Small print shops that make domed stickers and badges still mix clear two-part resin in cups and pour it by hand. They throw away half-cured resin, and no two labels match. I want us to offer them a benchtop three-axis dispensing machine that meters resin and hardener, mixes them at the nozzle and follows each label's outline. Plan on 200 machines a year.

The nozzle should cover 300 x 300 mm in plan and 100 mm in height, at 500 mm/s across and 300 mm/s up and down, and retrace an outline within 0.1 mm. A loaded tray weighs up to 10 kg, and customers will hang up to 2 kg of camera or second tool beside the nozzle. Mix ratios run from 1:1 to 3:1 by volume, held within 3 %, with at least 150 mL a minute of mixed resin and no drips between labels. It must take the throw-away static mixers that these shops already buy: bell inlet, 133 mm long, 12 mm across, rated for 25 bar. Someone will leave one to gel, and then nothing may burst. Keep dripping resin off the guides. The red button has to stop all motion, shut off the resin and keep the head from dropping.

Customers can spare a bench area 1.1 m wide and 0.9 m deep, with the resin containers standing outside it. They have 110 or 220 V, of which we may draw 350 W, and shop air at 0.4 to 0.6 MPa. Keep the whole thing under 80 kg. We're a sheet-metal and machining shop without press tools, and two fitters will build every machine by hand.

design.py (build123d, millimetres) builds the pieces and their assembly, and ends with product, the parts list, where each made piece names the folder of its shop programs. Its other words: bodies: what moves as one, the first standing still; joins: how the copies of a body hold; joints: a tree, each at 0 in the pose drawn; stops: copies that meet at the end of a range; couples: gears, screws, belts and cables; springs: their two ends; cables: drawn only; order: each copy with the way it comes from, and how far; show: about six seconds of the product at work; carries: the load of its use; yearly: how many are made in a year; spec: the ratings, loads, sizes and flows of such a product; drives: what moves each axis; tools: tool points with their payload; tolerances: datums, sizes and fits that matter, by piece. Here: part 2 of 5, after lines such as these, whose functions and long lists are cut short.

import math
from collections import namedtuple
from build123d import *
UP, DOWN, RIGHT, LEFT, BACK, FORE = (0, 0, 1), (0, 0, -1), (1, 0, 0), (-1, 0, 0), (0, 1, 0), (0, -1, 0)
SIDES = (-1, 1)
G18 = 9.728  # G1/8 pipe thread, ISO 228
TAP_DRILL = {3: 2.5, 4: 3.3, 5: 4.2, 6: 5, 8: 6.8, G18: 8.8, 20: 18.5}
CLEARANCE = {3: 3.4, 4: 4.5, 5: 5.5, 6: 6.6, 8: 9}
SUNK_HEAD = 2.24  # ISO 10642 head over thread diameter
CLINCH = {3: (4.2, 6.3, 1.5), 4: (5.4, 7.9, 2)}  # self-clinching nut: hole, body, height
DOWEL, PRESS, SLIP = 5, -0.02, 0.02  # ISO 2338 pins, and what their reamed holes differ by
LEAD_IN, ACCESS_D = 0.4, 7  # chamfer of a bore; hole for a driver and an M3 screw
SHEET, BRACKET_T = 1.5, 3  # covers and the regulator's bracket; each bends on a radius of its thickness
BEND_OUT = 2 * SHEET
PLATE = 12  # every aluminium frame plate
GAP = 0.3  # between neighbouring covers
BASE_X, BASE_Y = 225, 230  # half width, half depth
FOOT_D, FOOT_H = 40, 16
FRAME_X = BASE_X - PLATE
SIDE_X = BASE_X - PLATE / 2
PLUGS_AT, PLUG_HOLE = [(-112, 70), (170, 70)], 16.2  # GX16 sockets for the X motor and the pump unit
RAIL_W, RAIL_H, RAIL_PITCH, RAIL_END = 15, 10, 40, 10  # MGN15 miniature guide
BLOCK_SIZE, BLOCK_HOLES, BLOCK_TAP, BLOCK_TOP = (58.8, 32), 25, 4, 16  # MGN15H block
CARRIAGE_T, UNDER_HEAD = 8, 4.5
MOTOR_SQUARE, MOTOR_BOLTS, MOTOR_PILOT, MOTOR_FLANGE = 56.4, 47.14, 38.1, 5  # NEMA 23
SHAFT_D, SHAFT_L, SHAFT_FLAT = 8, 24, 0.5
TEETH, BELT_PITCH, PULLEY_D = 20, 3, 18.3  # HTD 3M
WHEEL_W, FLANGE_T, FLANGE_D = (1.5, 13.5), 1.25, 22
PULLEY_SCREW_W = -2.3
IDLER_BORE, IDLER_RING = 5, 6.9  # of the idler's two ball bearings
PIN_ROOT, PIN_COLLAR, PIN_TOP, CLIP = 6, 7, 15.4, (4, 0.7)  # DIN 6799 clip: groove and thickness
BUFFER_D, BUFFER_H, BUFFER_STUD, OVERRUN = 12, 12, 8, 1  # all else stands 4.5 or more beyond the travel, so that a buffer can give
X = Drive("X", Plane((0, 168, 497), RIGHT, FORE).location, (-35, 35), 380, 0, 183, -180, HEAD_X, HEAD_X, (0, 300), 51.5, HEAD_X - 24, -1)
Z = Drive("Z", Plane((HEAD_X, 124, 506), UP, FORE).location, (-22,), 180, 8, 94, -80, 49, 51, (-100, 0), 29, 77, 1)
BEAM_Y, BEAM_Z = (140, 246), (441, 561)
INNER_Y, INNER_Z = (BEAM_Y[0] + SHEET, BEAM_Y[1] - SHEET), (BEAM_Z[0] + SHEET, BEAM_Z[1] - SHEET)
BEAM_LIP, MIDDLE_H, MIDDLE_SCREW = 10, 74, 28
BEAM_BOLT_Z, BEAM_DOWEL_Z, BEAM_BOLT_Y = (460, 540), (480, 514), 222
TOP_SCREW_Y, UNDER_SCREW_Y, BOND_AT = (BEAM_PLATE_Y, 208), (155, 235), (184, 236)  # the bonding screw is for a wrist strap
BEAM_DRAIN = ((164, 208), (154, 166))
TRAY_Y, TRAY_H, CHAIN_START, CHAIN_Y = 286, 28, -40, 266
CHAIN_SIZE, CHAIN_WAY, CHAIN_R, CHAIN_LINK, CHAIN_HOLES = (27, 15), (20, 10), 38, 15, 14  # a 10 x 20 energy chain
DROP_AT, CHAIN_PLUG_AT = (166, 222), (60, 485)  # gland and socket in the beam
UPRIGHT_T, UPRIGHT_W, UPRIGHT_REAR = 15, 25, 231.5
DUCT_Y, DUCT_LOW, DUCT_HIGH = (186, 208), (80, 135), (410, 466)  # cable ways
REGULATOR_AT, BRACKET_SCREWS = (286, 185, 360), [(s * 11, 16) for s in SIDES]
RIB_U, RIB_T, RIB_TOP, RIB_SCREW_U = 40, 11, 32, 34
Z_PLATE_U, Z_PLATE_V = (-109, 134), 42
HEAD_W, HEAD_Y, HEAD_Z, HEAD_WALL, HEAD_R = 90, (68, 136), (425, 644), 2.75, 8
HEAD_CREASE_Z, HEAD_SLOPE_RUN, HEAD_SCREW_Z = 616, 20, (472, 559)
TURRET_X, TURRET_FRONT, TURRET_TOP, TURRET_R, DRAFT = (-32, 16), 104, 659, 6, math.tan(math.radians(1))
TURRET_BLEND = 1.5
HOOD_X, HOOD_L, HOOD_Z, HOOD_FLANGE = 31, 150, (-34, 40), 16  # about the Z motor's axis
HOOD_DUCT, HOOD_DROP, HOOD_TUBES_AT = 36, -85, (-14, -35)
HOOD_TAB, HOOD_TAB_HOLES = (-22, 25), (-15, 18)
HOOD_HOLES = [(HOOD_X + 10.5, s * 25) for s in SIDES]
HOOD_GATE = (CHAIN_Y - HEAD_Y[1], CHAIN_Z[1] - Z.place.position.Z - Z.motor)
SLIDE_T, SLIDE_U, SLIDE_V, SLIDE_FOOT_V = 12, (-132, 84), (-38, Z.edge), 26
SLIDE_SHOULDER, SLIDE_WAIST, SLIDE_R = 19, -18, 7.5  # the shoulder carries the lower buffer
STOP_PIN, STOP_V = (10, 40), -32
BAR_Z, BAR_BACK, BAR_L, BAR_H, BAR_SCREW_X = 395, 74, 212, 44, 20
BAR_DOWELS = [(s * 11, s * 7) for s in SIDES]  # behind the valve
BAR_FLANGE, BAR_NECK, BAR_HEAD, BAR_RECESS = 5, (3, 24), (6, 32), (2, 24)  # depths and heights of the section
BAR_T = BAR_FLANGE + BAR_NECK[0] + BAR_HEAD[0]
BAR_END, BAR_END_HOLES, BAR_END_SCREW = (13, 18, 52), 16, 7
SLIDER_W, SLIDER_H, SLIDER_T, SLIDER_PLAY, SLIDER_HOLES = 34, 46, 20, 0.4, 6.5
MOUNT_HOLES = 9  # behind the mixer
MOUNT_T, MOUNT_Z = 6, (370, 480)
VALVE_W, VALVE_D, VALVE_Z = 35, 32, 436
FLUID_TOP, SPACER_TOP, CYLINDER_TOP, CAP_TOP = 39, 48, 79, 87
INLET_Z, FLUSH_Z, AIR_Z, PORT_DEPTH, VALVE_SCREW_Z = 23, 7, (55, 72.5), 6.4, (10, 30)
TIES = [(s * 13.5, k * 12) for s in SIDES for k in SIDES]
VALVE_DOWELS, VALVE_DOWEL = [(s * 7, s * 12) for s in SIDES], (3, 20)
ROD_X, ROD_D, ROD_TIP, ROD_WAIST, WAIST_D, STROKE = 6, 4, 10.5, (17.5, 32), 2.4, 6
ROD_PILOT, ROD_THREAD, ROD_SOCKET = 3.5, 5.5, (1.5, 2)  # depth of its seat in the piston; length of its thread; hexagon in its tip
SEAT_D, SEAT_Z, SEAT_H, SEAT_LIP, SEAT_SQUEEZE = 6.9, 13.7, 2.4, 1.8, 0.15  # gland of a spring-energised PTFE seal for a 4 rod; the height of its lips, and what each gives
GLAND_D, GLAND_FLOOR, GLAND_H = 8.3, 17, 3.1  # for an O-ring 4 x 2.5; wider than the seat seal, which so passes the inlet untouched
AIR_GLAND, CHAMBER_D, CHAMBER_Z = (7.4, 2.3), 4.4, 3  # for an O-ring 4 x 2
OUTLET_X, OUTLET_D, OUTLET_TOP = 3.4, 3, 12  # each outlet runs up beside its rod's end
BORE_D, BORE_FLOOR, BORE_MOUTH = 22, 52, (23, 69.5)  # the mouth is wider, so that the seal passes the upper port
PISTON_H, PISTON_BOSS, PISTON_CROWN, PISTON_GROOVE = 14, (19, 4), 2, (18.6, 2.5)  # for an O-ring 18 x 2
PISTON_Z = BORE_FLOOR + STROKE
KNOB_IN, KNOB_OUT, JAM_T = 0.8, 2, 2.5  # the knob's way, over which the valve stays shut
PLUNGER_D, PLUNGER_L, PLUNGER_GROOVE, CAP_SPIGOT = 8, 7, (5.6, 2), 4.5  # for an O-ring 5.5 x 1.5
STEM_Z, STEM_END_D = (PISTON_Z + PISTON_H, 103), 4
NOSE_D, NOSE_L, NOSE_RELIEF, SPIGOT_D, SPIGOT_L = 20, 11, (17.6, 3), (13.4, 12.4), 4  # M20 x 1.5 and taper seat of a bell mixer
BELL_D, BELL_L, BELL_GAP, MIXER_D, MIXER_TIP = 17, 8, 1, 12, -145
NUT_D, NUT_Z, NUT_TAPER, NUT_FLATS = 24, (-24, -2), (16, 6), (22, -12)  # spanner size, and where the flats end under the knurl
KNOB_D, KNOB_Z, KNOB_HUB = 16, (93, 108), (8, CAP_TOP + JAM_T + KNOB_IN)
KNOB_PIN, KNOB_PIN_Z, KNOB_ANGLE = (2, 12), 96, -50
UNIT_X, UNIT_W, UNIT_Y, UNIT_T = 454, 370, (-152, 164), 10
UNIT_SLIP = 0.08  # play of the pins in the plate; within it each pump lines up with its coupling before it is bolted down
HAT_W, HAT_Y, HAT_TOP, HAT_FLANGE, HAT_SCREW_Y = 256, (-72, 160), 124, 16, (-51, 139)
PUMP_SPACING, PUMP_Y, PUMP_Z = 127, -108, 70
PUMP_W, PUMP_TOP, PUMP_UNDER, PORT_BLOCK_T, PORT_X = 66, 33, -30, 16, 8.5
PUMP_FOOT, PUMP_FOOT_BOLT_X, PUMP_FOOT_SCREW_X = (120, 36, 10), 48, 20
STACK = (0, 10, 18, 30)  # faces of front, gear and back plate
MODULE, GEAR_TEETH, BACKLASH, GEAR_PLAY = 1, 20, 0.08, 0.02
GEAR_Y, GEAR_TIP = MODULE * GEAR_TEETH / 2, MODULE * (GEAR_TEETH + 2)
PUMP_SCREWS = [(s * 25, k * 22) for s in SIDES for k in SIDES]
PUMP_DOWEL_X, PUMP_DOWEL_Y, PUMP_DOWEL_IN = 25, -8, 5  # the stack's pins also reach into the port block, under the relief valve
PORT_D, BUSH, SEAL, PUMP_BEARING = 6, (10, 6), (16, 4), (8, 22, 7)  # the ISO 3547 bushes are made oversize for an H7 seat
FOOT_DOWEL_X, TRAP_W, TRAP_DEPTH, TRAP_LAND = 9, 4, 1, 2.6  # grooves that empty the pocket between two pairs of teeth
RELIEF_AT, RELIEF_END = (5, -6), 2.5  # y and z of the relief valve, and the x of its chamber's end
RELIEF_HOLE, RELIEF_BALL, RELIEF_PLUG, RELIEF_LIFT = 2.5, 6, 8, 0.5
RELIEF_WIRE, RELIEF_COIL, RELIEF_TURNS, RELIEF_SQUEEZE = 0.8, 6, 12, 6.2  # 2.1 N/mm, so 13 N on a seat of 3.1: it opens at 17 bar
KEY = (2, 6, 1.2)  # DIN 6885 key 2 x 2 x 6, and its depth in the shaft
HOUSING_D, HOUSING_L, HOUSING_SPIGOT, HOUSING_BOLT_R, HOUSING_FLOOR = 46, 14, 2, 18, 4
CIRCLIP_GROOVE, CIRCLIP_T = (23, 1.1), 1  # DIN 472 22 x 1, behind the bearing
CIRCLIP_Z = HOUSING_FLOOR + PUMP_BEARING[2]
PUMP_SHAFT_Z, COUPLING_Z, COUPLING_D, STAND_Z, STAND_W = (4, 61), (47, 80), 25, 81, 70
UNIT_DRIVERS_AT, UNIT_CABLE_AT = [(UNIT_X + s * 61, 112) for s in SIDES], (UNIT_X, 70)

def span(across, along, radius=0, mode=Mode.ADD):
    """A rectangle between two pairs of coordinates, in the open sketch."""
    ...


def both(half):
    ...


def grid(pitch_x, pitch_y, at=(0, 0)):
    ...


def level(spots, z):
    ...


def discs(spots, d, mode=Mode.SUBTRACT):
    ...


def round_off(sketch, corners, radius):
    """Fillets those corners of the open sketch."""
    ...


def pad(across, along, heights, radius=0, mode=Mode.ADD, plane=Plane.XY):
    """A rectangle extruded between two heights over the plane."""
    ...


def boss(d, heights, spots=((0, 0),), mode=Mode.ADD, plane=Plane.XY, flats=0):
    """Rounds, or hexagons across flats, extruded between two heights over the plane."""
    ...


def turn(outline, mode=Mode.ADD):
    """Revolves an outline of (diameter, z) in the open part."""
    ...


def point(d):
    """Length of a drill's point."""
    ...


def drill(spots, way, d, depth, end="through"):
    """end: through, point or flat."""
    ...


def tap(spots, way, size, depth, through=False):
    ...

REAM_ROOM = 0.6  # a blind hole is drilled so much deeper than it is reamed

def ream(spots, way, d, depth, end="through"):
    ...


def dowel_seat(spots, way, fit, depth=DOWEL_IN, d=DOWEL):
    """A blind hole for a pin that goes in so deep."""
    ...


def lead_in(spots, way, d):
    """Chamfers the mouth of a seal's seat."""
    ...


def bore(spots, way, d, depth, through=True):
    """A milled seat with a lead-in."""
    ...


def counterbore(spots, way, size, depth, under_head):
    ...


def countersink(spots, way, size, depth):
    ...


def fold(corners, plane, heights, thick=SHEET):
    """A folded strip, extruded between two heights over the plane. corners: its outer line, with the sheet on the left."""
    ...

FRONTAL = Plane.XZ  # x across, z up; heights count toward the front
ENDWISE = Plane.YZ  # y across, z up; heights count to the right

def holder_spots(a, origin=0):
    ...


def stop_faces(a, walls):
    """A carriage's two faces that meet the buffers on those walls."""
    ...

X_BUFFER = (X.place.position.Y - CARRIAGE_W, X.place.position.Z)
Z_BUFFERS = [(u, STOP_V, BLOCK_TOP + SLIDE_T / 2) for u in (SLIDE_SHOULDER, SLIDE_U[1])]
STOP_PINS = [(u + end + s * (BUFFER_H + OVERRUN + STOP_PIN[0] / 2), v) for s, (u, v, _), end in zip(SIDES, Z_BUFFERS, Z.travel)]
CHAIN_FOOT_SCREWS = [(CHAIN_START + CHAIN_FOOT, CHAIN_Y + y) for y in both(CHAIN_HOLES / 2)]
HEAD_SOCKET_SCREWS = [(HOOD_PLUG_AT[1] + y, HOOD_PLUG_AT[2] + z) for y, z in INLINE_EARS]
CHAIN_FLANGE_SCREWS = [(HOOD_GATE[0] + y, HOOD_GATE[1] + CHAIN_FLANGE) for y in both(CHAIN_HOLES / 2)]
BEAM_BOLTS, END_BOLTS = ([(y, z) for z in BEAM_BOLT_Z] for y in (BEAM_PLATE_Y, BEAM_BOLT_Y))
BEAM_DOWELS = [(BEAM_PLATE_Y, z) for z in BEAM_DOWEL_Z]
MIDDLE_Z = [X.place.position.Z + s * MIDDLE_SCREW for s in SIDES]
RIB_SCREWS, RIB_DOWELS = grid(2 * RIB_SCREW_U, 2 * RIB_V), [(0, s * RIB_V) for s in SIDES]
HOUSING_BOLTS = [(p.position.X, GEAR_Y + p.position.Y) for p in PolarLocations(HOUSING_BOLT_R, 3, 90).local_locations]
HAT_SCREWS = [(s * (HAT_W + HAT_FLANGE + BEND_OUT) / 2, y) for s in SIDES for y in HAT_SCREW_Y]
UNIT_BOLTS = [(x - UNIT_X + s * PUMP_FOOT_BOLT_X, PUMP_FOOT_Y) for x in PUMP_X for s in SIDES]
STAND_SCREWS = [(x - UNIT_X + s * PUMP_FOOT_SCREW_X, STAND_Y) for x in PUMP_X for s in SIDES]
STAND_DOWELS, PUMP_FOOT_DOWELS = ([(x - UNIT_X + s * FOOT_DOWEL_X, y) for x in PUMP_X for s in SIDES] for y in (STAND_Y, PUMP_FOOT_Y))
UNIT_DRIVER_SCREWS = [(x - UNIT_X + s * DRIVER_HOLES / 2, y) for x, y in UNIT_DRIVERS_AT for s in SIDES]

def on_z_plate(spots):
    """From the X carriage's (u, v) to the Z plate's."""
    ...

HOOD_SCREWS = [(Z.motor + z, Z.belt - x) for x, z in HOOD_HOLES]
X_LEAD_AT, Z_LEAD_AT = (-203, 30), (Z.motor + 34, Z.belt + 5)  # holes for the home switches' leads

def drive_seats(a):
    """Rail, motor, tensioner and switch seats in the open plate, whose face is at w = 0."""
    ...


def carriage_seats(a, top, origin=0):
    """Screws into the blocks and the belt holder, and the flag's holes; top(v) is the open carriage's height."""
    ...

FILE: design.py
def make_beam_end():
    with BuildPart() as p:
        with BuildSketch(ENDWISE):
            span(INNER_Y, INNER_Z, 2)
            span(DUCT_Y, (INNER_Z[0] + 4, DUCT_HIGH[1]), 6, Mode.SUBTRACT)
        extrude(amount=PLATE / 2, both=True)
        face = lambda spots: [(PLATE / 2, y, z) for y, z in spots]
        drill(face(BEAM_BOLTS), LEFT, CLEARANCE[6], PLATE)
        tap(face(END_BOLTS), LEFT, 6, PLATE, through=True)
        tap(face([X_BUFFER]), LEFT, 5, PLATE, through=True)
        ream(face(BEAM_DOWELS), LEFT, DOWEL + SLIP, PLATE)
        tap([(0, INNER_Y[0], z) for z in MIDDLE_Z], BACK, 4, 9)
        tap([(0, y, INNER_Z[1]) for y in TOP_SCREW_Y], DOWN, 3, 8)
        tap([(0, y, INNER_Z[0]) for y in UNDER_SCREW_Y], UP, 3, 8)
    return p.part


def make_beam_plate():
    mid = X.place.position.Z
    with BuildPart() as p:
        pad(both(FRAME_X), [z - mid for z in INNER_Z], (-PLATE, 0))
        drive_seats(X)
        drill([(*X_LEAD_AT, 0)], DOWN, 8, PLATE)
        for s in SIDES:
            tap([(s * FRAME_X, z - mid, -PLATE / 2) for z in BEAM_BOLT_Z], (-s, 0, 0), 6, 15)
            ream([(s * FRAME_X, z - mid, -PLATE / 2) for z in BEAM_DOWEL_Z], (-s, 0, 0), DOWEL + PRESS, 9, "point")
    return p.part


GROMMET = (8, 12, 16)  # bore, panel hole, rim


def make_beam_top_cover():
    (front, rear), top = BEAM_Y, BEAM_Z[1]
    with BuildPart() as p:
        fold([(rear, INNER_Z[0] + GAP), (rear, top), (front, top), (front, top - BEAM_LIP)], ENDWISE, both(BASE_X - GAP))
        boss(CLEARANCE[3], (top - SHEET, top), [(s * SIDE_X, y) for s in SIDES for y in TOP_SCREW_Y], Mode.SUBTRACT)
        boss(CLINCH[4][0], (top - SHEET, top), [BOND_AT], Mode.SUBTRACT)
        boss(PLUG_HOLE, (-rear, SHEET - rear), [CHAIN_PLUG_AT], Mode.SUBTRACT, FRONTAL)
    return p.part


def make_beam_middle_cover():
    with BuildPart() as p:
        with BuildSketch():
            RectangleRounded(2 * (BASE_X - GAP), MIDDLE_H, 1)
            discs(grid(2 * SIDE_X, 2 * MIDDLE_SCREW), CLEARANCE[4])
        extrude(amount=SHEET)
    return p.part


def make_beam_tray():
    """Closes the beam from below, and runs on behind it as the cable chain's tray."""
    under = BEAM_Z[0]
    with BuildPart() as p:
        fold([(BEAM_Y[0], under), (TRAY_Y, under), (TRAY_Y, under + TRAY_H)], ENDWISE, both(BASE_X - GAP))
        with BuildSketch(Plane.XY.offset(under)):
            span(*BEAM_DRAIN, 3)
            discs([(s * SIDE_X, y) for s in SIDES for y in UNDER_SCREW_Y], CLEARANCE[3], Mode.ADD)
            discs([DROP_AT], GLAND_HOLE, Mode.ADD)
            discs(CHAIN_FOOT_SCREWS, CLINCH[3][0], Mode.ADD)
        extrude(amount=SHEET, mode=Mode.SUBTRACT)
    return p.part


def make_regulator_bracket():
    reach = REGULATOR_AT[0] - BASE_X - UPRIGHT_W
    with BuildPart() as p:
        fold([(-reach, 24), (-reach, 0), (0, 0)], FRONTAL, both(18), BRACKET_T)
        boss(36, (0, BRACKET_T))
        boss(28.5, (0, BRACKET_T), mode=Mode.SUBTRACT)
        boss(CLEARANCE[4], (-reach, BRACKET_T - reach), BRACKET_SCREWS, Mode.SUBTRACT, ENDWISE)
    return p.part


# ================================================================ head
def make_x_carriage():
    """Its two ribs reach out through the slots above and below the middle cover, and its ends meet the buffers in the beam"""
    top = BLOCK_TOP + CARRIAGE_T
    with BuildPart() as p:
        pad([u - X.block for u in stop_faces(X, both(FRAME_X))], both(X.edge), (BLOCK_TOP, top))
        for s in SIDES:
            pad(both(RIB_U), (s * (X.edge - RIB_T), s * X.edge), (top, RIB_TOP))
        carriage_seats(X, lambda v: RIB_TOP if abs(v) > X.edge - RIB_T else top, X.block)
        tap(level(RIB_SCREWS, RIB_TOP), DOWN, 5, 11.5)
        dowel_seat(level(RIB_DOWELS, RIB_TOP), DOWN, PRESS)
    return p.part


def make_z_plate():
    seat = Z.belt + HOOD_X - SHEET  # of the hood's tab
    with BuildPart() as p:
        pad(Z_PLATE_U, both(Z_PLATE_V), (-PLATE, 0), 5)
        pad((Z.motor + HOOD_Z[0], 2 * Z_PLATE_U[1]), (seat, 2 * Z_PLATE_V), (-PLATE, 0), 5.5, Mode.SUBTRACT)
        tap([(Z.motor + z, seat, -PLATE / 2) for z in HOOD_TAB_HOLES], FORE, 3, 8)
        drive_seats(Z)
        ream(level(STOP_PINS, 0), DOWN, STOP_PIN[0] + PRESS, PLATE)
        drill(level(on_z_plate(holder_spots(X, X.block)), 0), DOWN, ACCESS_D, PLATE)  # for the X belt clamp's screws
        counterbore(level(on_z_plate(RIB_SCREWS), 0), DOWN, 5, PLATE, 6.5)
        ream(level(on_z_plate(RIB_DOWELS), 0), DOWN, DOWEL + SLIP, PLATE)
        tap(level(HOOD_SCREWS, -PLATE), UP, 3, 8)
        drill([(*Z_LEAD_AT, 0)], DOWN, ACCESS_D, PLATE)
        for s in SIDES:
            tap([(z - Z.place.position.Z, s * Z_PLATE_V, -PLATE / 2) for z in HEAD_SCREW_Z], (0, -s, 0), 3, 7)
    return p.part


BAR_U, BAR_W = BAR_Z - Z.place.position.Z, Z.place.position.Y - BAR_BACK
SLIDE_DOWELS = [(BAR_U + z, -x) for x, z in BAR_DOWELS]


def make_z_slide():
    """Its foot comes out under the cover and carries the tool bar; a buffer on its top and one under its shoulder meet the stop pins"""
    top, (low, high), (wide, edge), foot = BLOCK_TOP + SLIDE_T, SLIDE_U, SLIDE_V, (SLIDE_U[0], 2 * BAR_U - SLIDE_U[0])
    with BuildPart() as p:
        with BuildSketch(Plane.XY.offset(BLOCK_TOP)) as plan:
            Polygon((low, -SLIDE_FOOT_V), (foot[1], -SLIDE_FOOT_V), (foot[1], SLIDE_WAIST), (SLIDE_SHOULDER, SLIDE_WAIST), (SLIDE_SHOULDER, wide), (high, wide), (high, edge), (low, edge), align=None)
            round_off(plan, [(foot[1], SLIDE_WAIST), (SLIDE_SHOULDER, SLIDE_WAIST)], SLIDE_R)
        extrude(amount=SLIDE_T)
        pad(foot, (-SLIDE_FOOT_V, edge), (top, BAR_W))
        carriage_seats(Z, lambda v: top)
        for at, way in zip(Z_BUFFERS, (RIGHT, LEFT)):
            tap([at], way, 5, BUFFER_STUD + 1.5)
        tap([(BAR_U, s * BAR_SCREW_X, BAR_W) for s in SIDES], DOWN, 4, 11)
        dowel_seat(level(SLIDE_DOWELS, BAR_W), DOWN, PRESS)
    return p.part


def head_form(inset):
    """The cover and its turret as one drafted body, less a wall on the front, top and sides."""
    (front, rear), (low, top) = HEAD_Y, HEAD_Z
    lean, taper = math.atan2(HEAD_SLOPE_RUN, top - HEAD_CREASE_Z), lambda y: inset + DRAFT * (rear - y)
    crease, brow = (front + inset, HEAD_CREASE_Z - inset * math.tan(lean / 2)), front + HEAD_SLOPE_RUN + inset * math.tan((math.pi / 2 - lean) / 2)
    nose, under = TURRET_FRONT + inset, top - 2 * HEAD_R
    shells = (([(front + inset, low + taper(front + inset) - inset), (rear, low), (rear, top - inset), (brow, top - taper(brow)), crease], both(HEAD_W / 2), HEAD_R),
              ([(nose, under), (rear, under), (rear, TURRET_TOP - inset), (nose, TURRET_TOP - taper(nose))], TURRET_X, TURRET_R))
    with BuildPart(mode=Mode.PRIVATE) as form:
        for side_view, (left, right), radius in shells:
            with BuildPart() as shell:
                with BuildSketch(ENDWISE):
                    Polygon(*side_view, align=None)
                extrude(amount=HEAD_W, both=True)
                with BuildSketch():
                    Polygon((left + taper(0), 0), (right - taper(0), 0), (right - inset, rear), (left + inset, rear), align=None)
                extrude(amount=TURRET_TOP, mode=Mode.INTERSECT)
                sides = [e for e in shell.edges() if abs(e.center().X - (left + right) / 2) > 1]
                fillet([e for e in sides if e.center().Y < rear - 1 and e.center().Z > side_view[0][1] + 1], radius - inset)
        roof = min(form.faces(), key=lambda face: face.distance_to((HEAD_W / 3, rear - 1, top - inset)))
        fillet([e for e in roof.edges() if TURRET_X[0] - 1 < e.center().X < TURRET_X[1] + 1 and nose - 1 < e.center().Y < rear - 1], TURRET_BLEND + inset)
    return form.part


HEAD_SCREW_X = HEAD_W / 2 - DRAFT * (PLATE / 2 - 3)


def make_head_cover():
    with BuildPart() as p:
        add(head_form(0))
        add(head_form(HEAD_WALL), mode=Mode.SUBTRACT)
        for s in SIDES:
            drill([(s * HEAD_W / 2, HEAD_Y[1] - PLATE / 2, z) for z in HEAD_SCREW_Z], (-s, 0, 0), CLEARANCE[3], HEAD_WALL + 1)
    return p.part


def make_motor_hood():
    """Covers the Z motor and takes the moving end of the cable chain. Origin on the motor's face"""
    (low, top), relief = HOOD_Z, BEND_OUT + 0.5
    with BuildPart() as p:
        fold([(HOOD_X, low), (HOOD_X, top), (-HOOD_X, top), (-HOOD_X, low)], FRONTAL, (relief - HOOD_L, 0))
        pad((HOOD_L - HOOD_DUCT, HOOD_L - relief), (HOOD_DROP, low), (-HOOD_X, SHEET - HOOD_X), plane=ENDWISE)
        fold([(HOOD_L, HOOD_DROP), (HOOD_L, top), (HOOD_L - 10, top)], ENDWISE, both(HOOD_X - relief))
        pad((HOOD_X - relief, HOOD_X), (0, relief), (low, top), mode=Mode.SUBTRACT)
        fold([(HOOD_X - SHEET, 10), (HOOD_X - SHEET, 0), (HOOD_X + HOOD_FLANGE, 0)], Plane.XY, (low, top - relief - 1))
        boss(CLEARANCE[3], (-SHEET, 0), HOOD_HOLES, Mode.SUBTRACT, FRONTAL)
        pad((1 - PLATE, 0), HOOD_TAB, (-HOOD_X, SHEET - HOOD_X), plane=ENDWISE)
        boss(CLEARANCE[3], (-HOOD_X, SHEET - HOOD_X), [(-PLATE / 2, z) for z in HOOD_TAB_HOLES], Mode.SUBTRACT, ENDWISE)
        boss(GROMMET[1], (-HOOD_L, SHEET - HOOD_L), [HOOD_TUBES_AT], Mode.SUBTRACT, FRONTAL)
        pad([HOOD_GATE[0] + y for y in both(CHAIN_WAY[0] / 2 + 1)], (2 * HOOD_DROP, HOOD_GATE[1] + CHAIN_SIZE[1] / 2), (-HOOD_X, SHEET - HOOD_X), 2, Mode.SUBTRACT, ENDWISE)
        boss(CLINCH[3][0], (-HOOD_X, SHEET - HOOD_X), CHAIN_FLANGE_SCREWS, Mode.SUBTRACT, ENDWISE)
        boss(CLEARANCE[3], (HOOD_X - SHEET, HOOD_X), HEAD_SOCKET_SCREWS, Mode.SUBTRACT, ENDWISE)
    return p.part


def make_tool_bar():
    """A flanged profile with a T head; y from its back."""
    neck, head = -BAR_FLANGE - BAR_NECK[0], -BAR_T
    with BuildPart() as p:
        with BuildSketch(ENDWISE) as section:
            span((-BAR_FLANGE, 0), both(BAR_H / 2), 0.5)
            span((neck, -BAR_FLANGE), both(BAR_NECK[1] / 2))
            span((head, neck), both(BAR_HEAD[1] / 2), 1.5)
            span((head - 2, head + BAR_RECESS[0]), both(BAR_RECESS[1] / 2), 1, Mode.SUBTRACT)
        extrude(amount=BAR_L / 2, both=True)
        floor = BAR_T - BAR_RECESS[0]
        countersink([(s * BAR_SCREW_X, -floor, 0) for s in SIDES], BACK, 4, floor)
        ream([(x, -floor, z) for x, z in BAR_DOWELS], BACK, DOWEL + SLIP, floor)
        for s in SIDES:
            tap([(s * BAR_L / 2, -floor / 2, k * BAR_END_SCREW) for k in SIDES], (-s, 0, 0), 4, 11)
    return p.part


def make_bar_end():
    wide, deep, high = BAR_END
    with BuildPart() as p:
        pad((0, wide), (-deep, 0), both(high / 2))
        counterbore([(wide, (BAR_RECESS[0] - BAR_T) / 2, k * BAR_END_SCREW) for k in SIDES], LEFT, 4, wide, 8)
        tap([(wide / 2, -deep, k * BAR_END_HOLES) for k in SIDES], BACK, 4, 10)
    return p.part


SLIDER_SCREW_Y = BAR_HEAD[0] / 2 - BAR_T


SLIDER_WALL = SLIDER_T - BAR_T - SLIDER_PLAY


def slider_section():
    """A C section in the open part. It hangs on the bar's head and hooks behind it; its play is under and in front of the head."""
    neck, head, play = -BAR_FLANGE - BAR_NECK[0], BAR_HEAD[1] / 2, SLIDER_PLAY
    with BuildSketch(ENDWISE) as section:
        span((-SLIDER_T, -BAR_FLANGE - play), both(SLIDER_H / 2), 1)
        span((-BAR_T - play, neck), (-head - play, head), 1, Mode.SUBTRACT)
        span((neck, 0), both(BAR_NECK[1] / 2 + play), mode=Mode.SUBTRACT)
    extrude(section.sketch, SLIDER_W / 2, both=True)


def make_slider():
    """The spare one, for a second tool; a screw from above and one from below clamp it."""
    with BuildPart() as p:
        slider_section()
        tap([(0, -SLIDER_T, k * SLIDER_HOLES) for k in SIDES], BACK, 4, SLIDER_WALL, through=True)
        for k in SIDES:
            tap([(0, SLIDER_SCREW_Y, k * SLIDER_H / 2)], (0, 0, -k), 4, (SLIDER_H - BAR_HEAD[1]) / 2, through=True)
    return p.part


def make_valve_slider():
    """The middle screw bears on the floor of the bar's recess, and draws both hooks on to the back of the head"""
    with BuildPart() as p:
        slider_section()
        tap([(0, -SLIDER_T, k * MOUNT_HOLES) for k in (-1, 0, 1)], BACK, 4, SLIDER_WALL, through=True)
    return p.part


def make_valve_mount():
    """Origin on the bar's centre line, in the face that lies on the slider."""
    low, high = (z - BAR_Z for z in MOUNT_Z)
    with BuildPart() as p:
        with BuildSketch(FRONTAL) as outline:
            span(both(SLIDER_W / 2), (low, high))
            chamfer(outline.vertices().group_by(Axis.Y)[0], 4)
        extrude(amount=MOUNT_T)
        countersink([(0, -MOUNT_T, k * MOUNT_HOLES) for k in SIDES], BACK, 4, MOUNT_T)
        drill([(0, -MOUNT_T, 0)], BACK, CLEARANCE[4], MOUNT_T)  # for the slider's key, behind the mixer
        countersink([(0, 0, VALVE_Z - BAR_Z + z) for z in VALVE_SCREW_Z], FORE, 4, MOUNT_T)
    return p.part


# ================================================================ twin valve
RODS = [(s * ROD_X, 0) for s in SIDES]
NOSE_COLLAR = (NOSE_D + 2, 0.6)
NOSE = [(NOSE_COLLAR[0], 0), (NOSE_COLLAR[0], -NOSE_COLLAR[1]), (NOSE_RELIEF[0], -NOSE_COLLAR[1]), (NOSE_RELIEF[0], -NOSE_RELIEF[1]), (NOSE_D, -NOSE_RELIEF[1]), (NOSE_D, 1 - NOSE_L), (NOSE_D - 2, -NOSE_L),
        (SPIGOT_D[0], -NOSE_L), (SPIGOT_D[1], -NOSE_L - SPIGOT_L)]
VALVE_DOWEL_IN = (VALVE_DOWEL[1] - SPACER_TOP + FLUID_TOP) / 2


def valve_block(low, high):
    pad(both(VALVE_W / 2), both(VALVE_D / 2), (low, high), 1.5)


def make_fluid_block():
    """Resin and hardener stay apart down to the end of the nose."""
    with BuildPart() as p:
        valve_block(0, FLUID_TOP)
        turn([(0, 0), *NOSE, (0, NOSE[-1][1])])
        drill(level(RODS, FLUID_TOP), DOWN, CHAMBER_D, FLUID_TOP - CHAMBER_Z, "point")
        for d, floor in ((SEAT_D, SEAT_Z), (GLAND_D, GLAND_FLOOR)):
            ream(level(RODS, FLUID_TOP), DOWN, d, FLUID_TOP - floor - REAM_ROOM, "flat")
        lead_in(level(RODS, GLAND_FLOOR), DOWN, SEAT_D)
        dowel_seat(level(VALVE_DOWELS, FLUID_TOP), DOWN, SLIP, VALVE_DOWEL_IN, VALVE_DOWEL[0])
        tap(level(TIES, FLUID_TOP), DOWN, 3, 7.5)
        drill([(s * OUTLET_X, 0, NOSE[-1][1]) for s in SIDES], UP, OUTLET_D, OUTLET_TOP - NOSE[-1][1], "point")
        for s in SIDES:
            tap([(s * VALVE_W / 2, 0, INLET_Z)], (-s, 0, 0), G18, PORT_DEPTH)
        tap([(VALVE_W / 2, 0, FLUSH_Z)], LEFT, G18, PORT_DEPTH)
        tap([(0, VALVE_D / 2, z) for z in VALVE_SCREW_Z], FORE, 4, 7.5)
    return p.part


SLEEVE_D, SLEEVE_Z = GLAND_D - 0.3, (SEAT_Z + SEAT_H, FLUID_TOP - GLAND_H)
SLEEVE_WAIST = (6.3, INLET_Z - 2.5, INLET_Z + 2.5)


def make_seal_sleeve():
    """Its cone rests in the seat's lead-in and shuts the seat seal in. The cross hole lets the resin in, and takes a hook to draw it out"""
    (low, high), (waist, a, b), mouth = SLEEVE_Z, SLEEVE_WAIST, SEAT_D + 2 * LEAD_IN
    nose = mouth - 2 * (GLAND_FLOOR - low)
    with BuildPart() as p:
        turn([(CHAMBER_D, low), (nose, low), (SLEEVE_D, low + (SLEEVE_D - nose) / 2), (SLEEVE_D, a), (waist, a), (waist, b), (SLEEVE_D, b), (SLEEVE_D, high), (CHAMBER_D, high)])
        drill([(SLEEVE_D / 2, 0, INLET_Z)], LEFT, 3, SLEEVE_D)
    return p.part


def make_valve_spacer():
    """Keeps resin away from the air: what passes a rod seal comes out at the cross hole."""
    thick = SPACER_TOP - FLUID_TOP
    with BuildPart() as p:
        valve_block(FLUID_TOP, SPACER_TOP)
        drill(level(RODS, SPACER_TOP), DOWN, ROD_D + 0.2, thick)
        ream(level(VALVE_DOWELS, SPACER_TOP), DOWN, VALVE_DOWEL[0] + PRESS, thick)
        drill(level(TIES, SPACER_TOP), DOWN, CLEARANCE[3], thick)
        for s in SIDES:
            drill([(s * VALVE_W / 2, 0, FLUID_TOP + thick / 2)], (-s, 0, 0), 2.5, VALVE_W / 2 - ROD_X, "point")
    return p.part


CAP_SEAL = (27, 1.2)  # recess for an O-ring 24 x 1.5


def make_air_cylinder():
    with BuildPart() as p:
        valve_block(SPACER_TOP, CYLINDER_TOP)
        bore([(0, 0, CYLINDER_TOP)], DOWN, CAP_SEAL[0], CAP_SEAL[1], through=False)
        bore([(0, 0, CYLINDER_TOP - CAP_SEAL[1])], DOWN, BORE_MOUTH[0], CYLINDER_TOP - CAP_SEAL[1] - BORE_MOUTH[1], through=False)
        bore([(0, 0, BORE_MOUTH[1])], DOWN, BORE_D, BORE_MOUTH[1] - BORE_FLOOR, through=False)
        drill(level(TIES, CYLINDER_TOP), DOWN, CLEARANCE[3], CYLINDER_TOP - SPACER_TOP)
        drill(level(RODS, SPACER_TOP), UP, ROD_D + 0.2, BORE_FLOOR - SPACER_TOP)
        drill(level(RODS, SPACER_TOP), UP, *AIR_GLAND, "flat")
        lead_in(level(RODS, SPACER_TOP), UP, AIR_GLAND[0])
        dowel_seat(level(VALVE_DOWELS, SPACER_TOP), UP, SLIP, VALVE_DOWEL_IN, VALVE_DOWEL[0])
        tap([(VALVE_W / 2, 0, z) for z in AIR_Z], LEFT, 5, (VALVE_W - BORE_D) / 2 + 0.5, through=True)
    return p.part


PLUNGER_TOP = STEM_Z[0] + PLUNGER_L
CAP_UNDER, CAP_THREAD = CYLINDER_TOP - CAP_SPIGOT, CAP_TOP - PLUNGER_TOP - KNOB_OUT


def make_air_cap():
    """The stem's O-ring runs in the bore under the thread, so that no air reaches the thread; the bore's floor keeps the stem in."""
    thick = CAP_TOP - CYLINDER_TOP
    with BuildPart() as p:
        valve_block(CYLINDER_TOP, CAP_TOP)
        boss(BORE_MOUTH[0] - 0.1, (CAP_UNDER, CYLINDER_TOP))
        counterbore(level(TIES, CAP_TOP), DOWN, 3, thick, UNDER_HEAD)
        ream([(0, 0, CAP_UNDER)], UP, PLUNGER_D, CAP_TOP - CAP_THREAD - CAP_UNDER - REAM_ROOM, "flat")
        tap([(0, 0, CAP_TOP)], DOWN, 5, CAP_THREAD, through=True)
    return p.part


PISTON_RING_Z, ROD_SHOULDER = (PISTON_BOSS[1] + PISTON_H - PISTON_CROWN) / 2, ROD_PILOT + REAM_ROOM


def make_piston():
    """A reamed seat centres each rod ahead of its thread"""
    d, (root, wide), (small, step) = BORE_D - 0.1, PISTON_GROOVE, PISTON_BOSS
    a, b, crown = PISTON_RING_Z - wide / 2, PISTON_RING_Z + wide / 2, PISTON_H - PISTON_CROWN
    with BuildPart() as p:
        turn([(0, 0), (small - 1, 0), (small, 0.5), (small, step), (d - 1, step), (d, step + 0.5), (d, a), (root, a), (root, b), (d, b), (d, crown), (small, crown), (small, PISTON_H), (0, PISTON_H)])
        ream(level(RODS, 0), UP, ROD_D + SLIP, ROD_PILOT, "flat")
        tap(level(RODS, 0), UP, 3, ROD_SHOULDER + ROD_THREAD + 1.5)
    return p.part


WAIST = [(ROD_D, ROD_WAIST[0]), (WAIST_D, ROD_WAIST[0] + 1.6), (WAIST_D, ROD_WAIST[1] - 1.6), (ROD_D, ROD_WAIST[1])]
ROD_RELIEF, STEM_RELIEF, ROD_LEAD = (2.3, 1.5), (3.9, 2.5), 1.5  # diameter and width behind each thread; the tip's taper


def make_valve_rod():
    """Going down, its waist bridges the seat seal; coming back, its end draws resin up from the mixer. A key in its tip screws it in"""
    (root, wide), (flats, deep), shoulder = ROD_RELIEF, ROD_SOCKET, PISTON_Z + ROD_SHOULDER
    with BuildPart() as p:
        turn([(0, ROD_TIP), (ROD_D - 0.8, ROD_TIP), (ROD_D, ROD_TIP + ROD_LEAD), *WAIST, (ROD_D, shoulder - 1), (ROD_D - 0.3, shoulder - 0.7), (ROD_D - 0.3, shoulder), (root, shoulder),
              (root, shoulder + wide), (3, shoulder + wide), (3, shoulder + ROD_THREAD - 0.4), (2.2, shoulder + ROD_THREAD), (0, shoulder + ROD_THREAD)])
        drill([(0, 0, ROD_TIP)], UP, flats, deep + 0.5, "point")
        boss(flats, (ROD_TIP, ROD_TIP + deep), mode=Mode.SUBTRACT, flats=6)
    return p.part


PLUNGER_RING_Z = PLUNGER_TOP - 2.5


def make_stroke_stem():
    """The piston's upper stop, which so sets the suck-back; it goes into the cap from below"""
    d, end, (low, high), (root, wide), (neck, relief) = PLUNGER_D - 0.1, STEM_END_D - SLIP, STEM_Z, PLUNGER_GROOVE, STEM_RELIEF
    a, b, top, hub = PLUNGER_RING_Z - wide / 2, PLUNGER_RING_Z + wide / 2, PLUNGER_TOP, KNOB_HUB[1]
    with BuildPart() as p:
        turn([(0, low), (d - 1, low), (d, low + 0.5), (d, a), (root, a), (root, b), (d, b), (d, top - 0.7), (d - 1.4, top), (neck, top), (neck, top + relief), (5, top + relief),
              (5, hub - 0.5), (end, hub), (end, high - 0.4), (end - 0.8, high), (0, high)])
        ream([(end / 2, 0, KNOB_PIN_Z)], LEFT, KNOB_PIN[0] + SLIP, end)
    return p.part

def make_stroke_knob():
    """Pinned to the stem. Its hub lands on the jam nut before the rods can leave their seats."""
    (hub, under), (low, high) = KNOB_HUB, KNOB_Z
    with BuildPart() as p:
        turn([(0, under), (hub, under), (hub, low), (KNOB_D - 2, low), (KNOB_D, low + 1), (KNOB_D, high - 0.5), (KNOB_D - 1, high), (0, high)])
        dowel_seat([(0, 0, under)], UP, 0, STEM_Z[1] - under, STEM_END_D)
        ream([(KNOB_D / 2, 0, KNOB_PIN_Z)], LEFT, KNOB_PIN[0] + PRESS, KNOB_D)
    return p.part


NUT_FLOOR, NUT_THREAD, MIXER_WAY = -NOSE_L - BELL_L, 12, MIXER_D + 0.5


def make_mixer_nut():
    """Knurled for the fingers, with flats for a spanner; it draws the mixer's bell on to the nose's taper."""
    (low, high), (small, taper), core = NUT_Z, NUT_TAPER, TAP_DRILL[NOSE_D]
    with BuildPart() as p:
        turn([(MIXER_WAY, low), (small, low), (NUT_D, low + taper + 2), (NUT_D, high), (NOSE_D, high), (NOSE_D, high - NUT_THREAD), (core, high - NUT_THREAD), (core, NUT_FLOOR), (MIXER_WAY, NUT_FLOOR)])
        with BuildSketch(Plane.XY.offset(low)):
            Circle(NUT_D)
            RegularPolygon(NUT_FLATS[0] / 2, 6, major_radius=False, mode=Mode.SUBTRACT)
        extrude(amount=NUT_FLATS[1] - low, mode=Mode.SUBTRACT)
    return p.part


# ================================================================ pump unit
def make_unit_plate():
    with BuildPart() as p:
        pad(both(UNIT_W / 2), UNIT_Y, (0, UNIT_T), 2)
        tap(level(UNIT_BOLTS, UNIT_T), DOWN, 8, UNIT_T, through=True)
        tap(level(HAT_SCREWS + UNIT_DRIVER_SCREWS, UNIT_T), DOWN, 4, UNIT_T, through=True)
        ream(level(STAND_DOWELS + PUMP_FOOT_DOWELS, UNIT_T), DOWN, DOWEL + UNIT_SLIP, UNIT_T)
        countersink(level(STAND_SCREWS, 0), UP, 6, UNIT_T)
    return p.part


def make_unit_cover():
    half, (front, rear) = HAT_W / 2, HAT_Y
    rim, flange = half + HAT_FLANGE, UNIT_T + SHEET
    with BuildPart() as p:
        fold([(rim, flange), (half, flange), (half, HAT_TOP), (-half, HAT_TOP), (-half, flange), (-rim, flange)], FRONTAL, (BEND_OUT + 0.5 - rear, -front))
        fold([(rear, flange), (rear, HAT_TOP), (rear - 10, HAT_TOP)], ENDWISE, both(half - BEND_OUT - 0.5))  # rear wall
        boss(CLEARANCE[4], (UNIT_T, flange), HAT_SCREWS, Mode.SUBTRACT)
        boss(GLAND_HOLE, (-rear, SHEET - rear), [(0, UNIT_CABLE_AT[1])], Mode.SUBTRACT, FRONTAL)
    return p.part


def make_relief_spring():
    with BuildPart() as p:
        turn([(RELIEF_COIL - 2 * RELIEF_WIRE, 0), (RELIEF_COIL, 0), (RELIEF_COIL, SPRING_L), (RELIEF_COIL - 2 * RELIEF_WIRE, SPRING_L)])
    return p.part


def make_pump_foot():
    wide, deep, thick = PUMP_FOOT
    with BuildPart() as p:
        pad(both(wide / 2), both(deep / 2), (0, thick))
        drill([(s * PUMP_FOOT_BOLT_X, 0, thick) for s in SIDES], DOWN, CLEARANCE[8], thick)
        ream([(s * FOOT_DOWEL_X, 0, thick) for s in SIDES], DOWN, DOWEL + PRESS, thick)
        countersink([(s * PUMP_FOOT_SCREW_X, 0, 0) for s in SIDES], UP, 6, thick)
    return p.part


PORTS = [(s * PORT_X, 0) for s in SIDES]
PUMP_DOWELS = [(s * PUMP_DOWEL_X, PUMP_DOWEL_Y) for s in SIDES]
PORT_SEAL = (10, 1.2)  # recess for an O-ring 7 x 1.5
PORT_BLOCK_UNDER = UNIT_T + PUMP_FOOT[2] - PUMP_Z
# the relief valve, as depths from the port block's side: the ball lies in the drill's cone, and the spring between it and the plug
RELIEF_MOUTH, RELIEF_DEPTH, RELIEF_D = (-PUMP_W / 2, *RELIEF_AT), PUMP_W / 2 + RELIEF_END, TAP_DRILL[RELIEF_PLUG]
BALL_DEPTH = RELIEF_DEPTH + point(RELIEF_D) - RELIEF_BALL / 2 / math.sin(math.radians(59))
SPRING_L = round(BALL_DEPTH - math.sqrt((RELIEF_BALL / 2)**2 - (RELIEF_COIL / 2 - RELIEF_WIRE)**2) - RELIEF_PLUG, 1)


def make_port_block():
    """Suction comes in at the front, and the metered stream leaves at the top. The relief valve's chamber cuts into the suction bore."""
    thick, mid = PORT_BLOCK_T, -PORT_BLOCK_T / 2
    with BuildPart() as p:
        pad(both(PUMP_W / 2), (PORT_BLOCK_UNDER, PUMP_TOP), (-thick, 0))
        tap(level(PUMP_SCREWS, 0), DOWN, 5, 11.5)
        dowel_seat(level(PUMP_DOWELS, 0), DOWN, SLIP, PUMP_DOWEL_IN)
        drill(level(PORTS, 0), DOWN, PORT_D, thick / 2 + 1, "point")
        drill(level(PORTS, 0), DOWN, *PORT_SEAL, "flat")
        tap([(-PORT_X, 0, -thick)], UP, G18, PORT_DEPTH)
        tap([(PORT_X, PUMP_TOP, mid)], FORE, G18, PORT_DEPTH)
        drill([(PORT_X, PUMP_TOP, mid)], FORE, 5, PUMP_TOP, "point")
        drill([RELIEF_MOUTH], RIGHT, RELIEF_D, RELIEF_DEPTH, "point")
        drill([(RELIEF_END, *RELIEF_AT)], RIGHT, RELIEF_HOLE, PORT_X - RELIEF_END, "point")
        tap([RELIEF_MOUTH], RIGHT, RELIEF_PLUG, RELIEF_PLUG + 2)
        tap([(s * PUMP_FOOT_SCREW_X, PORT_BLOCK_UNDER, mid) for s in SIDES], BACK, 6, 12)
        dowel_seat([(s * FOOT_DOWEL_X, PORT_BLOCK_UNDER, mid) for s in SIDES], BACK, SLIP)
    return p.part


def pump_plate(low, high, fit):
    """The outline, clamp holes and dowel holes that the three plates share; their ground faces seal on each other."""
    pad(both(PUMP_W / 2), (PUMP_UNDER, PUMP_TOP), (low, high), 1)
    drill(level(PUMP_SCREWS, high), DOWN, CLEARANCE[5], high - low)
    ream(level(PUMP_DOWELS, high), DOWN, DOWEL + fit, high - low)


TRAPS = [[port, (s * (TRAP_LAND + TRAP_W) / 2, 0)] for s, port in zip(SIDES, PORTS)]


def groove(ends, wide, face, depth):
    """A round-ended groove between two points of a pump plate's face."""
    with BuildSketch(Plane.XY.offset(face)) as outline:
        SlotCenterPoint((Vector(ends[0]) + Vector(ends[1])) / 2, ends[1], wide)
    extrude(outline.sketch, depth, dir=UP, mode=Mode.SUBTRACT)


def make_pump_front_plate():
    """A groove from each port reaches the mesh: what the teeth shut in leaves by the delivery side, and the pocket fills again from the suction side."""
    face = STACK[1]
    with BuildPart() as p:
        pump_plate(STACK[0], face, PRESS)
        drill(level(PORTS, face), DOWN, PORT_D, face - STACK[0])
        for ends in TRAPS:
            groove(ends, TRAP_W, face, -TRAP_DEPTH)
        ream([(0, GEAR_Y, face)], DOWN, BUSH[0], BUSH[1] + 0.5, "flat")
        ream([(0, -GEAR_Y, face)], DOWN, SHAFT_D + PRESS, BUSH[1] + 0.5, "flat")
    return p.part


def make_pump_gear_plate():
    with BuildPart() as p:
        pump_plate(STACK[1], STACK[2], SLIP)
        with BuildSketch(Plane.XY.offset(STACK[1])):
            discs([(0, s * GEAR_Y) for s in SIDES], GEAR_TIP + 0.08, Mode.ADD)
            SlotCenterToCenter(2 * PORT_X, PORT_D + 1)
            with GridLocations(PUMP_W, 2 * PUMP_TOP, 2, 2):  # pry notches at the upper corners
                Rectangle(8, 8, rotation=45)
            span(both(PUMP_W), (-2 * PUMP_TOP, PUMP_UNDER + 5), mode=Mode.SUBTRACT)
        extrude(amount=STACK[2] - STACK[1], mode=Mode.SUBTRACT)
    return p.part


DRAIN_D, DRAIN_DEPTH, DRAIN_R, DRAIN_ANGLE = 2, 1, 6.7, 230
DRAIN = [(DRAIN_R * math.cos(math.radians(DRAIN_ANGLE)), GEAR_Y + DRAIN_R * math.sin(math.radians(DRAIN_ANGLE))), PORTS[0]]


def make_pump_back_plate():
    """A hole and a groove lead what passes the bush back to the suction side, so that the lip seal bears no pressure."""
    face, back = STACK[2:]
    with BuildPart() as p:
        pump_plate(face, back, SLIP)
        bore([(0, GEAR_Y, back)], DOWN, SEAL[0], SEAL[1] + HOUSING_SPIGOT, through=False)
        ream([(0, GEAR_Y, face)], UP, BUSH[0], BUSH[1])
        ream([(0, -GEAR_Y, face)], UP, SHAFT_D + SLIP, BUSH[1] + 0.5, "flat")
        tap(level(HOUSING_BOLTS, back), DOWN, 4, 7.5)
        drill(level(DRAIN[:1], face), UP, DRAIN_D, BUSH[1])
        groove(DRAIN, DRAIN_D, face, DRAIN_DEPTH)
    return p.part


GEAR_W = STACK[2] - STACK[1] - 2 * GEAR_PLAY


def spur_gear(bore_d):
    """Involute teeth at 20 degrees, in the open part."""
    angle = math.radians(20)
    base, root, tip = GEAR_Y * math.cos(angle), GEAR_Y - 1.25 * MODULE, GEAR_TIP / 2
    involute = lambda a: math.tan(a) - a
    half = lambda r: (math.pi * MODULE / 2 - BACKLASH) / (2 * GEAR_Y) + involute(angle) - involute(math.acos(min(base / r, 1)))
    polar = lambda r, a: (r * math.cos(a), r * math.sin(a))
    step, radii = 2 * math.pi / GEAR_TEETH, [base + (tip - base) * k / 4 for k in range(5)]
    with BuildSketch() as wheel:
        with BuildLine():
            for k in range(GEAR_TEETH):
                a, foot = k * step, root + 0.4 * MODULE
                for s in SIDES:
                    Spline([polar(r, a + s * half(r)) for r in radii])
                    Line(polar(foot, a + s * half(base)), polar(base, a + s * half(base)))
                Line(polar(tip, a - half(tip)), polar(tip, a + half(tip)))
                ThreePointArc(polar(foot, a + half(base)), polar(root, a + step / 2), polar(foot, a + step - half(base)))
        make_face()
        Circle(bore_d / 2, mode=Mode.SUBTRACT)
    extrude(wheel.sketch, GEAR_W, dir=UP)


KEYWAY_TO = SHAFT_D / 2 - KEY[2] + KEY[0] + 0.2
DRIVE_BORE, IDLE_BORE = SHAFT_D, SHAFT_D + 0.04


def make_drive_gear():
    with BuildPart() as p:
        spur_gear(DRIVE_BORE)
        pad((0, KEYWAY_TO), both(KEY[0] / 2), (0, GEAR_W), mode=Mode.SUBTRACT)
    return p.part


def make_idle_gear():
    with BuildPart() as p:
        spur_gear(IDLE_BORE)
    return p.part


PUMP_SHAFT_D, KEY_Z, PUMP_FLAT_L = SHAFT_D - 0.02, (STACK[1] + STACK[2]) / 2, 12


def make_pump_shaft():
    d, (low, high) = PUMP_SHAFT_D, PUMP_SHAFT_Z
    with BuildPart() as p:
        turn([(0, low), (d - 1, low), (d, low + 0.5), (d, high - 0.5), (d - 1, high), (0, high)])
        with BuildSketch(ENDWISE.offset(SHAFT_D / 2 - KEY[2])):
            with Locations((0, KEY_Z)):
                SlotOverall(KEY[1], KEY[0], rotation=90)
        extrude(amount=KEY[0], mode=Mode.SUBTRACT)
        pad((SHAFT_D / 2 - SHAFT_FLAT, SHAFT_D), both(SHAFT_D), (high - PUMP_FLAT_L, high), mode=Mode.SUBTRACT)
    return p.part


HOUSING_BORE, HOUSING_SEAT = 13.5, PUMP_BEARING[1] - 0.01


def make_bearing_housing():
    """Its spigot centres it in the back plate and holds the lip seal in; a circlip holds the bearing against the resin's push on the shaft's end."""
    spigot, seat, floor, (root, wide) = SEAL[0] - 0.04, HOUSING_SEAT, HOUSING_FLOOR, CIRCLIP_GROOVE
    with BuildPart() as p:
        turn([(HOUSING_BORE, -HOUSING_SPIGOT), (spigot - 0.6, -HOUSING_SPIGOT), (spigot, 0.3 - HOUSING_SPIGOT), (spigot, 0), (HOUSING_D - 1, 0), (HOUSING_D, 0.5), (HOUSING_D, HOUSING_L - 1), (HOUSING_D - 2, HOUSING_L),
              (seat + 1, HOUSING_L), (seat, HOUSING_L - 0.5), (seat, CIRCLIP_Z + wide), (root, CIRCLIP_Z + wide), (root, CIRCLIP_Z), (seat, CIRCLIP_Z), (seat, floor), (HOUSING_BORE, floor)])
        drill([(x, y - GEAR_Y, HOUSING_L) for x, y in HOUSING_BOLTS], DOWN, CLEARANCE[4], HOUSING_L)
    return p.part


STAND_UNDER = UNIT_T - PUMP_Z - GEAR_Y


def make_motor_stand():
    """Origin on the motor's axis, in the face that the motor lies on"""
    with BuildPart() as p:
        with BuildSketch() as outline:
            span(both(STAND_W / 2), (STAND_UNDER, 30))
            fillet(outline.vertices().group_by(Axis.Y)[-1], 4)
        extrude(amount=-PLATE)
        bore([(0, 0, 0)], DOWN, MOTOR_PILOT + 0.1, PLATE)
        tap(level(grid(MOTOR_BOLTS, MOTOR_BOLTS), 0), DOWN, 4, PLATE, through=True)
        tap([(s * PUMP_FOOT_SCREW_X, STAND_UNDER, -PLATE / 2) for s in SIDES], BACK, 6, 13)
        dowel_seat([(s * FOOT_DOWEL_X, STAND_UNDER, -PLATE / 2) for s in SIDES], BACK, PRESS)
    return p.part


# ================================================================ standard parts
def drive_socket(flats, top, depth):
    boss(flats, (top - depth, top), mode=Mode.SUBTRACT, flats=6)


def shank(d, length):
    return [(0, -length), (0.76 * d, -length), (d, 0.12 * d - length)]


def make_cap_screw(d, length):
    head, key = {3: (5.5, 2.5), 4: (7, 3), 5: (8.5, 4), 6: (10, 5), 8: (13, 6)}[d]
    with BuildPart() as p:
        turn([*shank(d, length), (d, 0), (head, 0), (head, 0.9 * d), (0.9 * head, d), (0, d)])
        drive_socket(key, d, 0.55 * d)
    return p.part


def make_button_screw(d, length):
    head, high, key = 1.9 * d if d < 6 else 10.5, 0.55 * d, {3: 2, 4: 2.5, 6: 4}[d]
    with BuildPart() as p:
        turn([*shank(d, length), (d, 0), (head, 0), (head, 0.15 * high), (0.88 * head, 0.45 * high), (0.68 * head, 0.78 * high), (0.46 * head, high), (0, high)])
        drive_socket(key, high, 0.6 * high)
    return p.part


def make_sunk_screw(d, length):
    with BuildPart() as p:
        turn([*shank(d, length), (d, (1 - SUNK_HEAD) * d / 2), (SUNK_HEAD * d, 0), (0, 0)])
        drive_socket({3: 2, 4: 2.5, 6: 4}[d], 0, 0.44 * d)
    return p.part


def make_set_screw(d, length):
    with BuildPart() as p:
        turn([*shank(d, length), (d, 0), (0, 0)])
        drive_socket(d / 2, 0, d / 2)
    return p.part


def make_fan_screw():
    with BuildPart() as p:
        turn([(0, -9.5), (0.8, -9.5), (4.2, -6.1), (4.2, 0), (8, 0), (8, 2), (5.2, 3.5), (0, 3.5)])
        for size in ((4, 0.9), (0.9, 4)):
            pad(both(size[0] / 2), both(size[1] / 2), (1.7, 3.5), mode=Mode.SUBTRACT)
    return p.part


def make_dowel(d, length):
    with BuildPart() as p:
        turn([(0, 0), (0.8 * d, 0), (d, 0.1 * d), (d, length - 0.1 * d), (0.8 * d, length), (0, length)])
    return p.part


def make_ball(d):
    with BuildPart() as p:
        Sphere(d / 2)
    return p.part


def make_ring(inner, outer, high, low=0):
    """Washers, bushes, bearing rings, inserts and stand-offs."""
    with BuildPart() as p:
        turn([(inner, low), (outer, low), (outer, high), (inner, high)])
    return p.part


def make_nut(d, flats, high):
    with BuildPart() as p:
        boss(flats, (0, high), flats=6)
        boss(d, (0, high), mode=Mode.SUBTRACT)
    return p.part


def make_clinch_nut(d):
    neck, body, high = CLINCH[d]
    with BuildPart() as p:
        turn([(d, -0.9), (neck, -0.9), (neck, 0), (body, 0), (body, high), (d, high)])
    return p.part


def make_e_clip():
    with BuildPart() as p:
        with BuildSketch():
            Circle(4.5)
            Circle(CLIP[0] / 2, mode=Mode.SUBTRACT)
            Polygon((0, 1), (0, -1), (5, -2.6), (5, 2.6), align=None, mode=Mode.SUBTRACT)
        extrude(amount=CLIP[1])
    return p.part


def make_circlip():
    """As it lies in its groove, with an eye for the pliers at each end."""
    outer, back, offset, lug, eye = CIRCLIP_GROOVE[0] / 2, 2.5, 0.5, 4, 2
    eyes = [(p.position.X, p.position.Y) for p in PolarLocations(outer - lug / 2 - 0.1, 2, -30, 120).local_locations]
    with BuildPart() as p:
        with BuildSketch():
            Circle(outer)
            discs([(offset, 0)], 2 * (outer - back + offset))
            span((0, outer), both(outer / 2), mode=Mode.SUBTRACT)
            discs(eyes, lug, Mode.ADD)
            discs(eyes, eye)
        extrude(amount=CIRCLIP_T)
    return p.part


def make_o_ring(inner, cord):
    with BuildPart() as p:
        Torus((inner + cord) / 2, cord / 2)
    return p.part


def make_grommet(way, neck, rim):
    with BuildPart() as p:
        turn([(way, 1.5), (rim - 1, 1.5), (rim, 0), (neck, 0), (neck, -SHEET), (rim - 2, -SHEET), (neck, -SHEET - 1.5), (way, -SHEET - 1.5)])
    return p.part


def make_foot():
    with BuildPart() as p:
        turn([*shank(8, 9), (8, 0), (FOOT_D, 0), (FOOT_D, 0.9 * FOOT_H), (0.88 * FOOT_D, FOOT_H), (0, FOOT_H)])
    return p.part


def make_buffer():
    """Two of them stop the table and its 10 kg from 500 mm/s in 3.3 mm, with about 900 N."""
    with BuildPart() as p:
        turn([*shank(5, BUFFER_STUD), (5, 0), (BUFFER_D, 0), (BUFFER_D, BUFFER_H - 1), (BUFFER_D - 2, BUFFER_H), (0, BUFFER_H)])
    return p.part


def make_stud(d, length):
    with BuildPart() as p:
        turn([(0, 0), (d, 0), (d, length - 0.12 * d), (0.76 * d, length), (0, length)])
    return p.part


GLAND_HOLE, GLAND_L = 16.2, 25  # cable gland M16 x 1.5


def make_cable_gland():
    with BuildPart() as p:
        turn([(0, -8), (16, -8), (16, 0), (15.2, 0), (15.2, 5.5), (21.2, 5.5), (21.2, 19), (20.1, 20.1), (15.2, GLAND_L), (0, GLAND_L)])
        boss(19, (0, 3.5), flats=6)
        boss(8, (-8, GLAND_L), mode=Mode.SUBTRACT)
    return p.part


def make_cable_clip():
    """Its back is self-adhesive; the cable snaps in and runs along y."""
    with BuildPart() as p:
        pad(both(5.5), both(5), (0, 9.5))
        boss(7, both(6), [(0, 5)], Mode.SUBTRACT, FRONTAL)
        pad(both(2.5), both(6), (5, 10), mode=Mode.SUBTRACT)
    return p.part


# ================================================================ bought units: motion
def make_rail(length):
    with BuildPart() as p:
        pad(both(length / 2), both(RAIL_W / 2), (0, RAIL_H))
        for s in SIDES:
            pad(both(length / 2), (s * 6.5, s * RAIL_W), (6, 8), mode=Mode.SUBTRACT)
        spots = [(RAIL_END - length / 2 + k * RAIL_PITCH, 0) for k in range(length // RAIL_PITCH + 1)]
        boss(3.5, (0, RAIL_H), spots, Mode.SUBTRACT)
        boss(6, (RAIL_H - 4.5, RAIL_H), spots, Mode.SUBTRACT)
    return p.part


def make_block():
    long, wide = (v / 2 for v in BLOCK_SIZE)
    with BuildPart() as p:
        pad(both(long - 7.7), both(wide), (4, BLOCK_TOP))
        pad(both(long), both(wide - 0.5), (4, BLOCK_TOP - 0.5))
        pad(both(long), both(RAIL_W / 2 + 0.03), (4, RAIL_H + 0.03), mode=Mode.SUBTRACT)
        for s in SIDES:
            pad(both(long), (s * 6.53, s * 8), (6.03, 7.97))
        boss(3, (BLOCK_TOP - BLOCK_TAP, BLOCK_TOP), grid(BLOCK_HOLES, BLOCK_HOLES), Mode.SUBTRACT)
    return p.part


ROTOR_D, ROTOR_Z = 32, (-46, -10)


def make_motor(length, brake=0):
    """The mounting face is z = 0; a power-off brake sits on the rear end."""
    bolts = grid(MOTOR_BOLTS, MOTOR_BOLTS)
    with BuildPart() as p:
        pad(both(MOTOR_SQUARE / 2), both(MOTOR_SQUARE / 2), (-length - brake, 0), 3)
        with BuildSketch(Plane.XY.offset(-MOTOR_FLANGE)):
            with GridLocations(MOTOR_SQUARE, MOTOR_SQUARE, 2, 2):
                RectangleRounded(20, 20, 4)
        extrude(amount=-length - brake, mode=Mode.SUBTRACT)
        if brake:
            pad(both(MOTOR_SQUARE), both(MOTOR_SQUARE), (-length - 1, -length), mode=Mode.SUBTRACT)
            boss(50, (-length - 1, -length))
        boss(MOTOR_PILOT, (0, 1.6))
        boss(5, (-MOTOR_FLANGE, 0), bolts, Mode.SUBTRACT)
        boss(SHAFT_D + 0.06, (ROTOR_Z[0] - 6.1, 1.6), mode=Mode.SUBTRACT)
        boss(ROTOR_D + 0.4, (ROTOR_Z[0] - 0.1, ROTOR_Z[1] + 0.1), mode=Mode.SUBTRACT)
    return p.part


def make_rotor():
    with BuildPart() as p:
        turn([(0, ROTOR_Z[0] - 6), (SHAFT_D, ROTOR_Z[0] - 6), (SHAFT_D, ROTOR_Z[0]), (ROTOR_D, ROTOR_Z[0]), (ROTOR_D, ROTOR_Z[1]), (SHAFT_D, ROTOR_Z[1]), (SHAFT_D, SHAFT_L - 0.5), (SHAFT_D - 1, SHAFT_L), (0, SHAFT_L)])
        pad((SHAFT_D / 2 - SHAFT_FLAT, SHAFT_D), both(SHAFT_D), (4, SHAFT_L), mode=Mode.SUBTRACT)
    return p.part


def toothed_wheel():
    """Teeth and flanges, in the open part."""
    low, high = WHEEL_W
    with BuildSketch(Plane.XY.offset(low + FLANGE_T)) as teeth:
        Circle(PULLEY_D / 2)
        with PolarLocations(PULLEY_D / 2 - 0.3, TEETH):
            Circle(0.95, mode=Mode.SUBTRACT)
    extrude(teeth.sketch, high - low - 2 * FLANGE_T, dir=UP)
    boss(FLANGE_D, (low, low + FLANGE_T))
    boss(FLANGE_D, (high - FLANGE_T, high))


def make_pulley():
    low, high = WHEEL_W
    with BuildPart() as p:
        toothed_wheel()
        boss(18, (-6, low))
        boss(SHAFT_D + 0.02, (-6, high), mode=Mode.SUBTRACT)
        boss(4, (0, 9), [(0, PULLEY_SCREW_W)], Mode.SUBTRACT, ENDWISE)
    return p.part


def make_idler():
    """The wheel with the outer rings of its bearings."""
    with BuildPart() as p:
        toothed_wheel()
        boss(IDLER_RING + 0.1, WHEEL_W, mode=Mode.SUBTRACT)
    return p.part
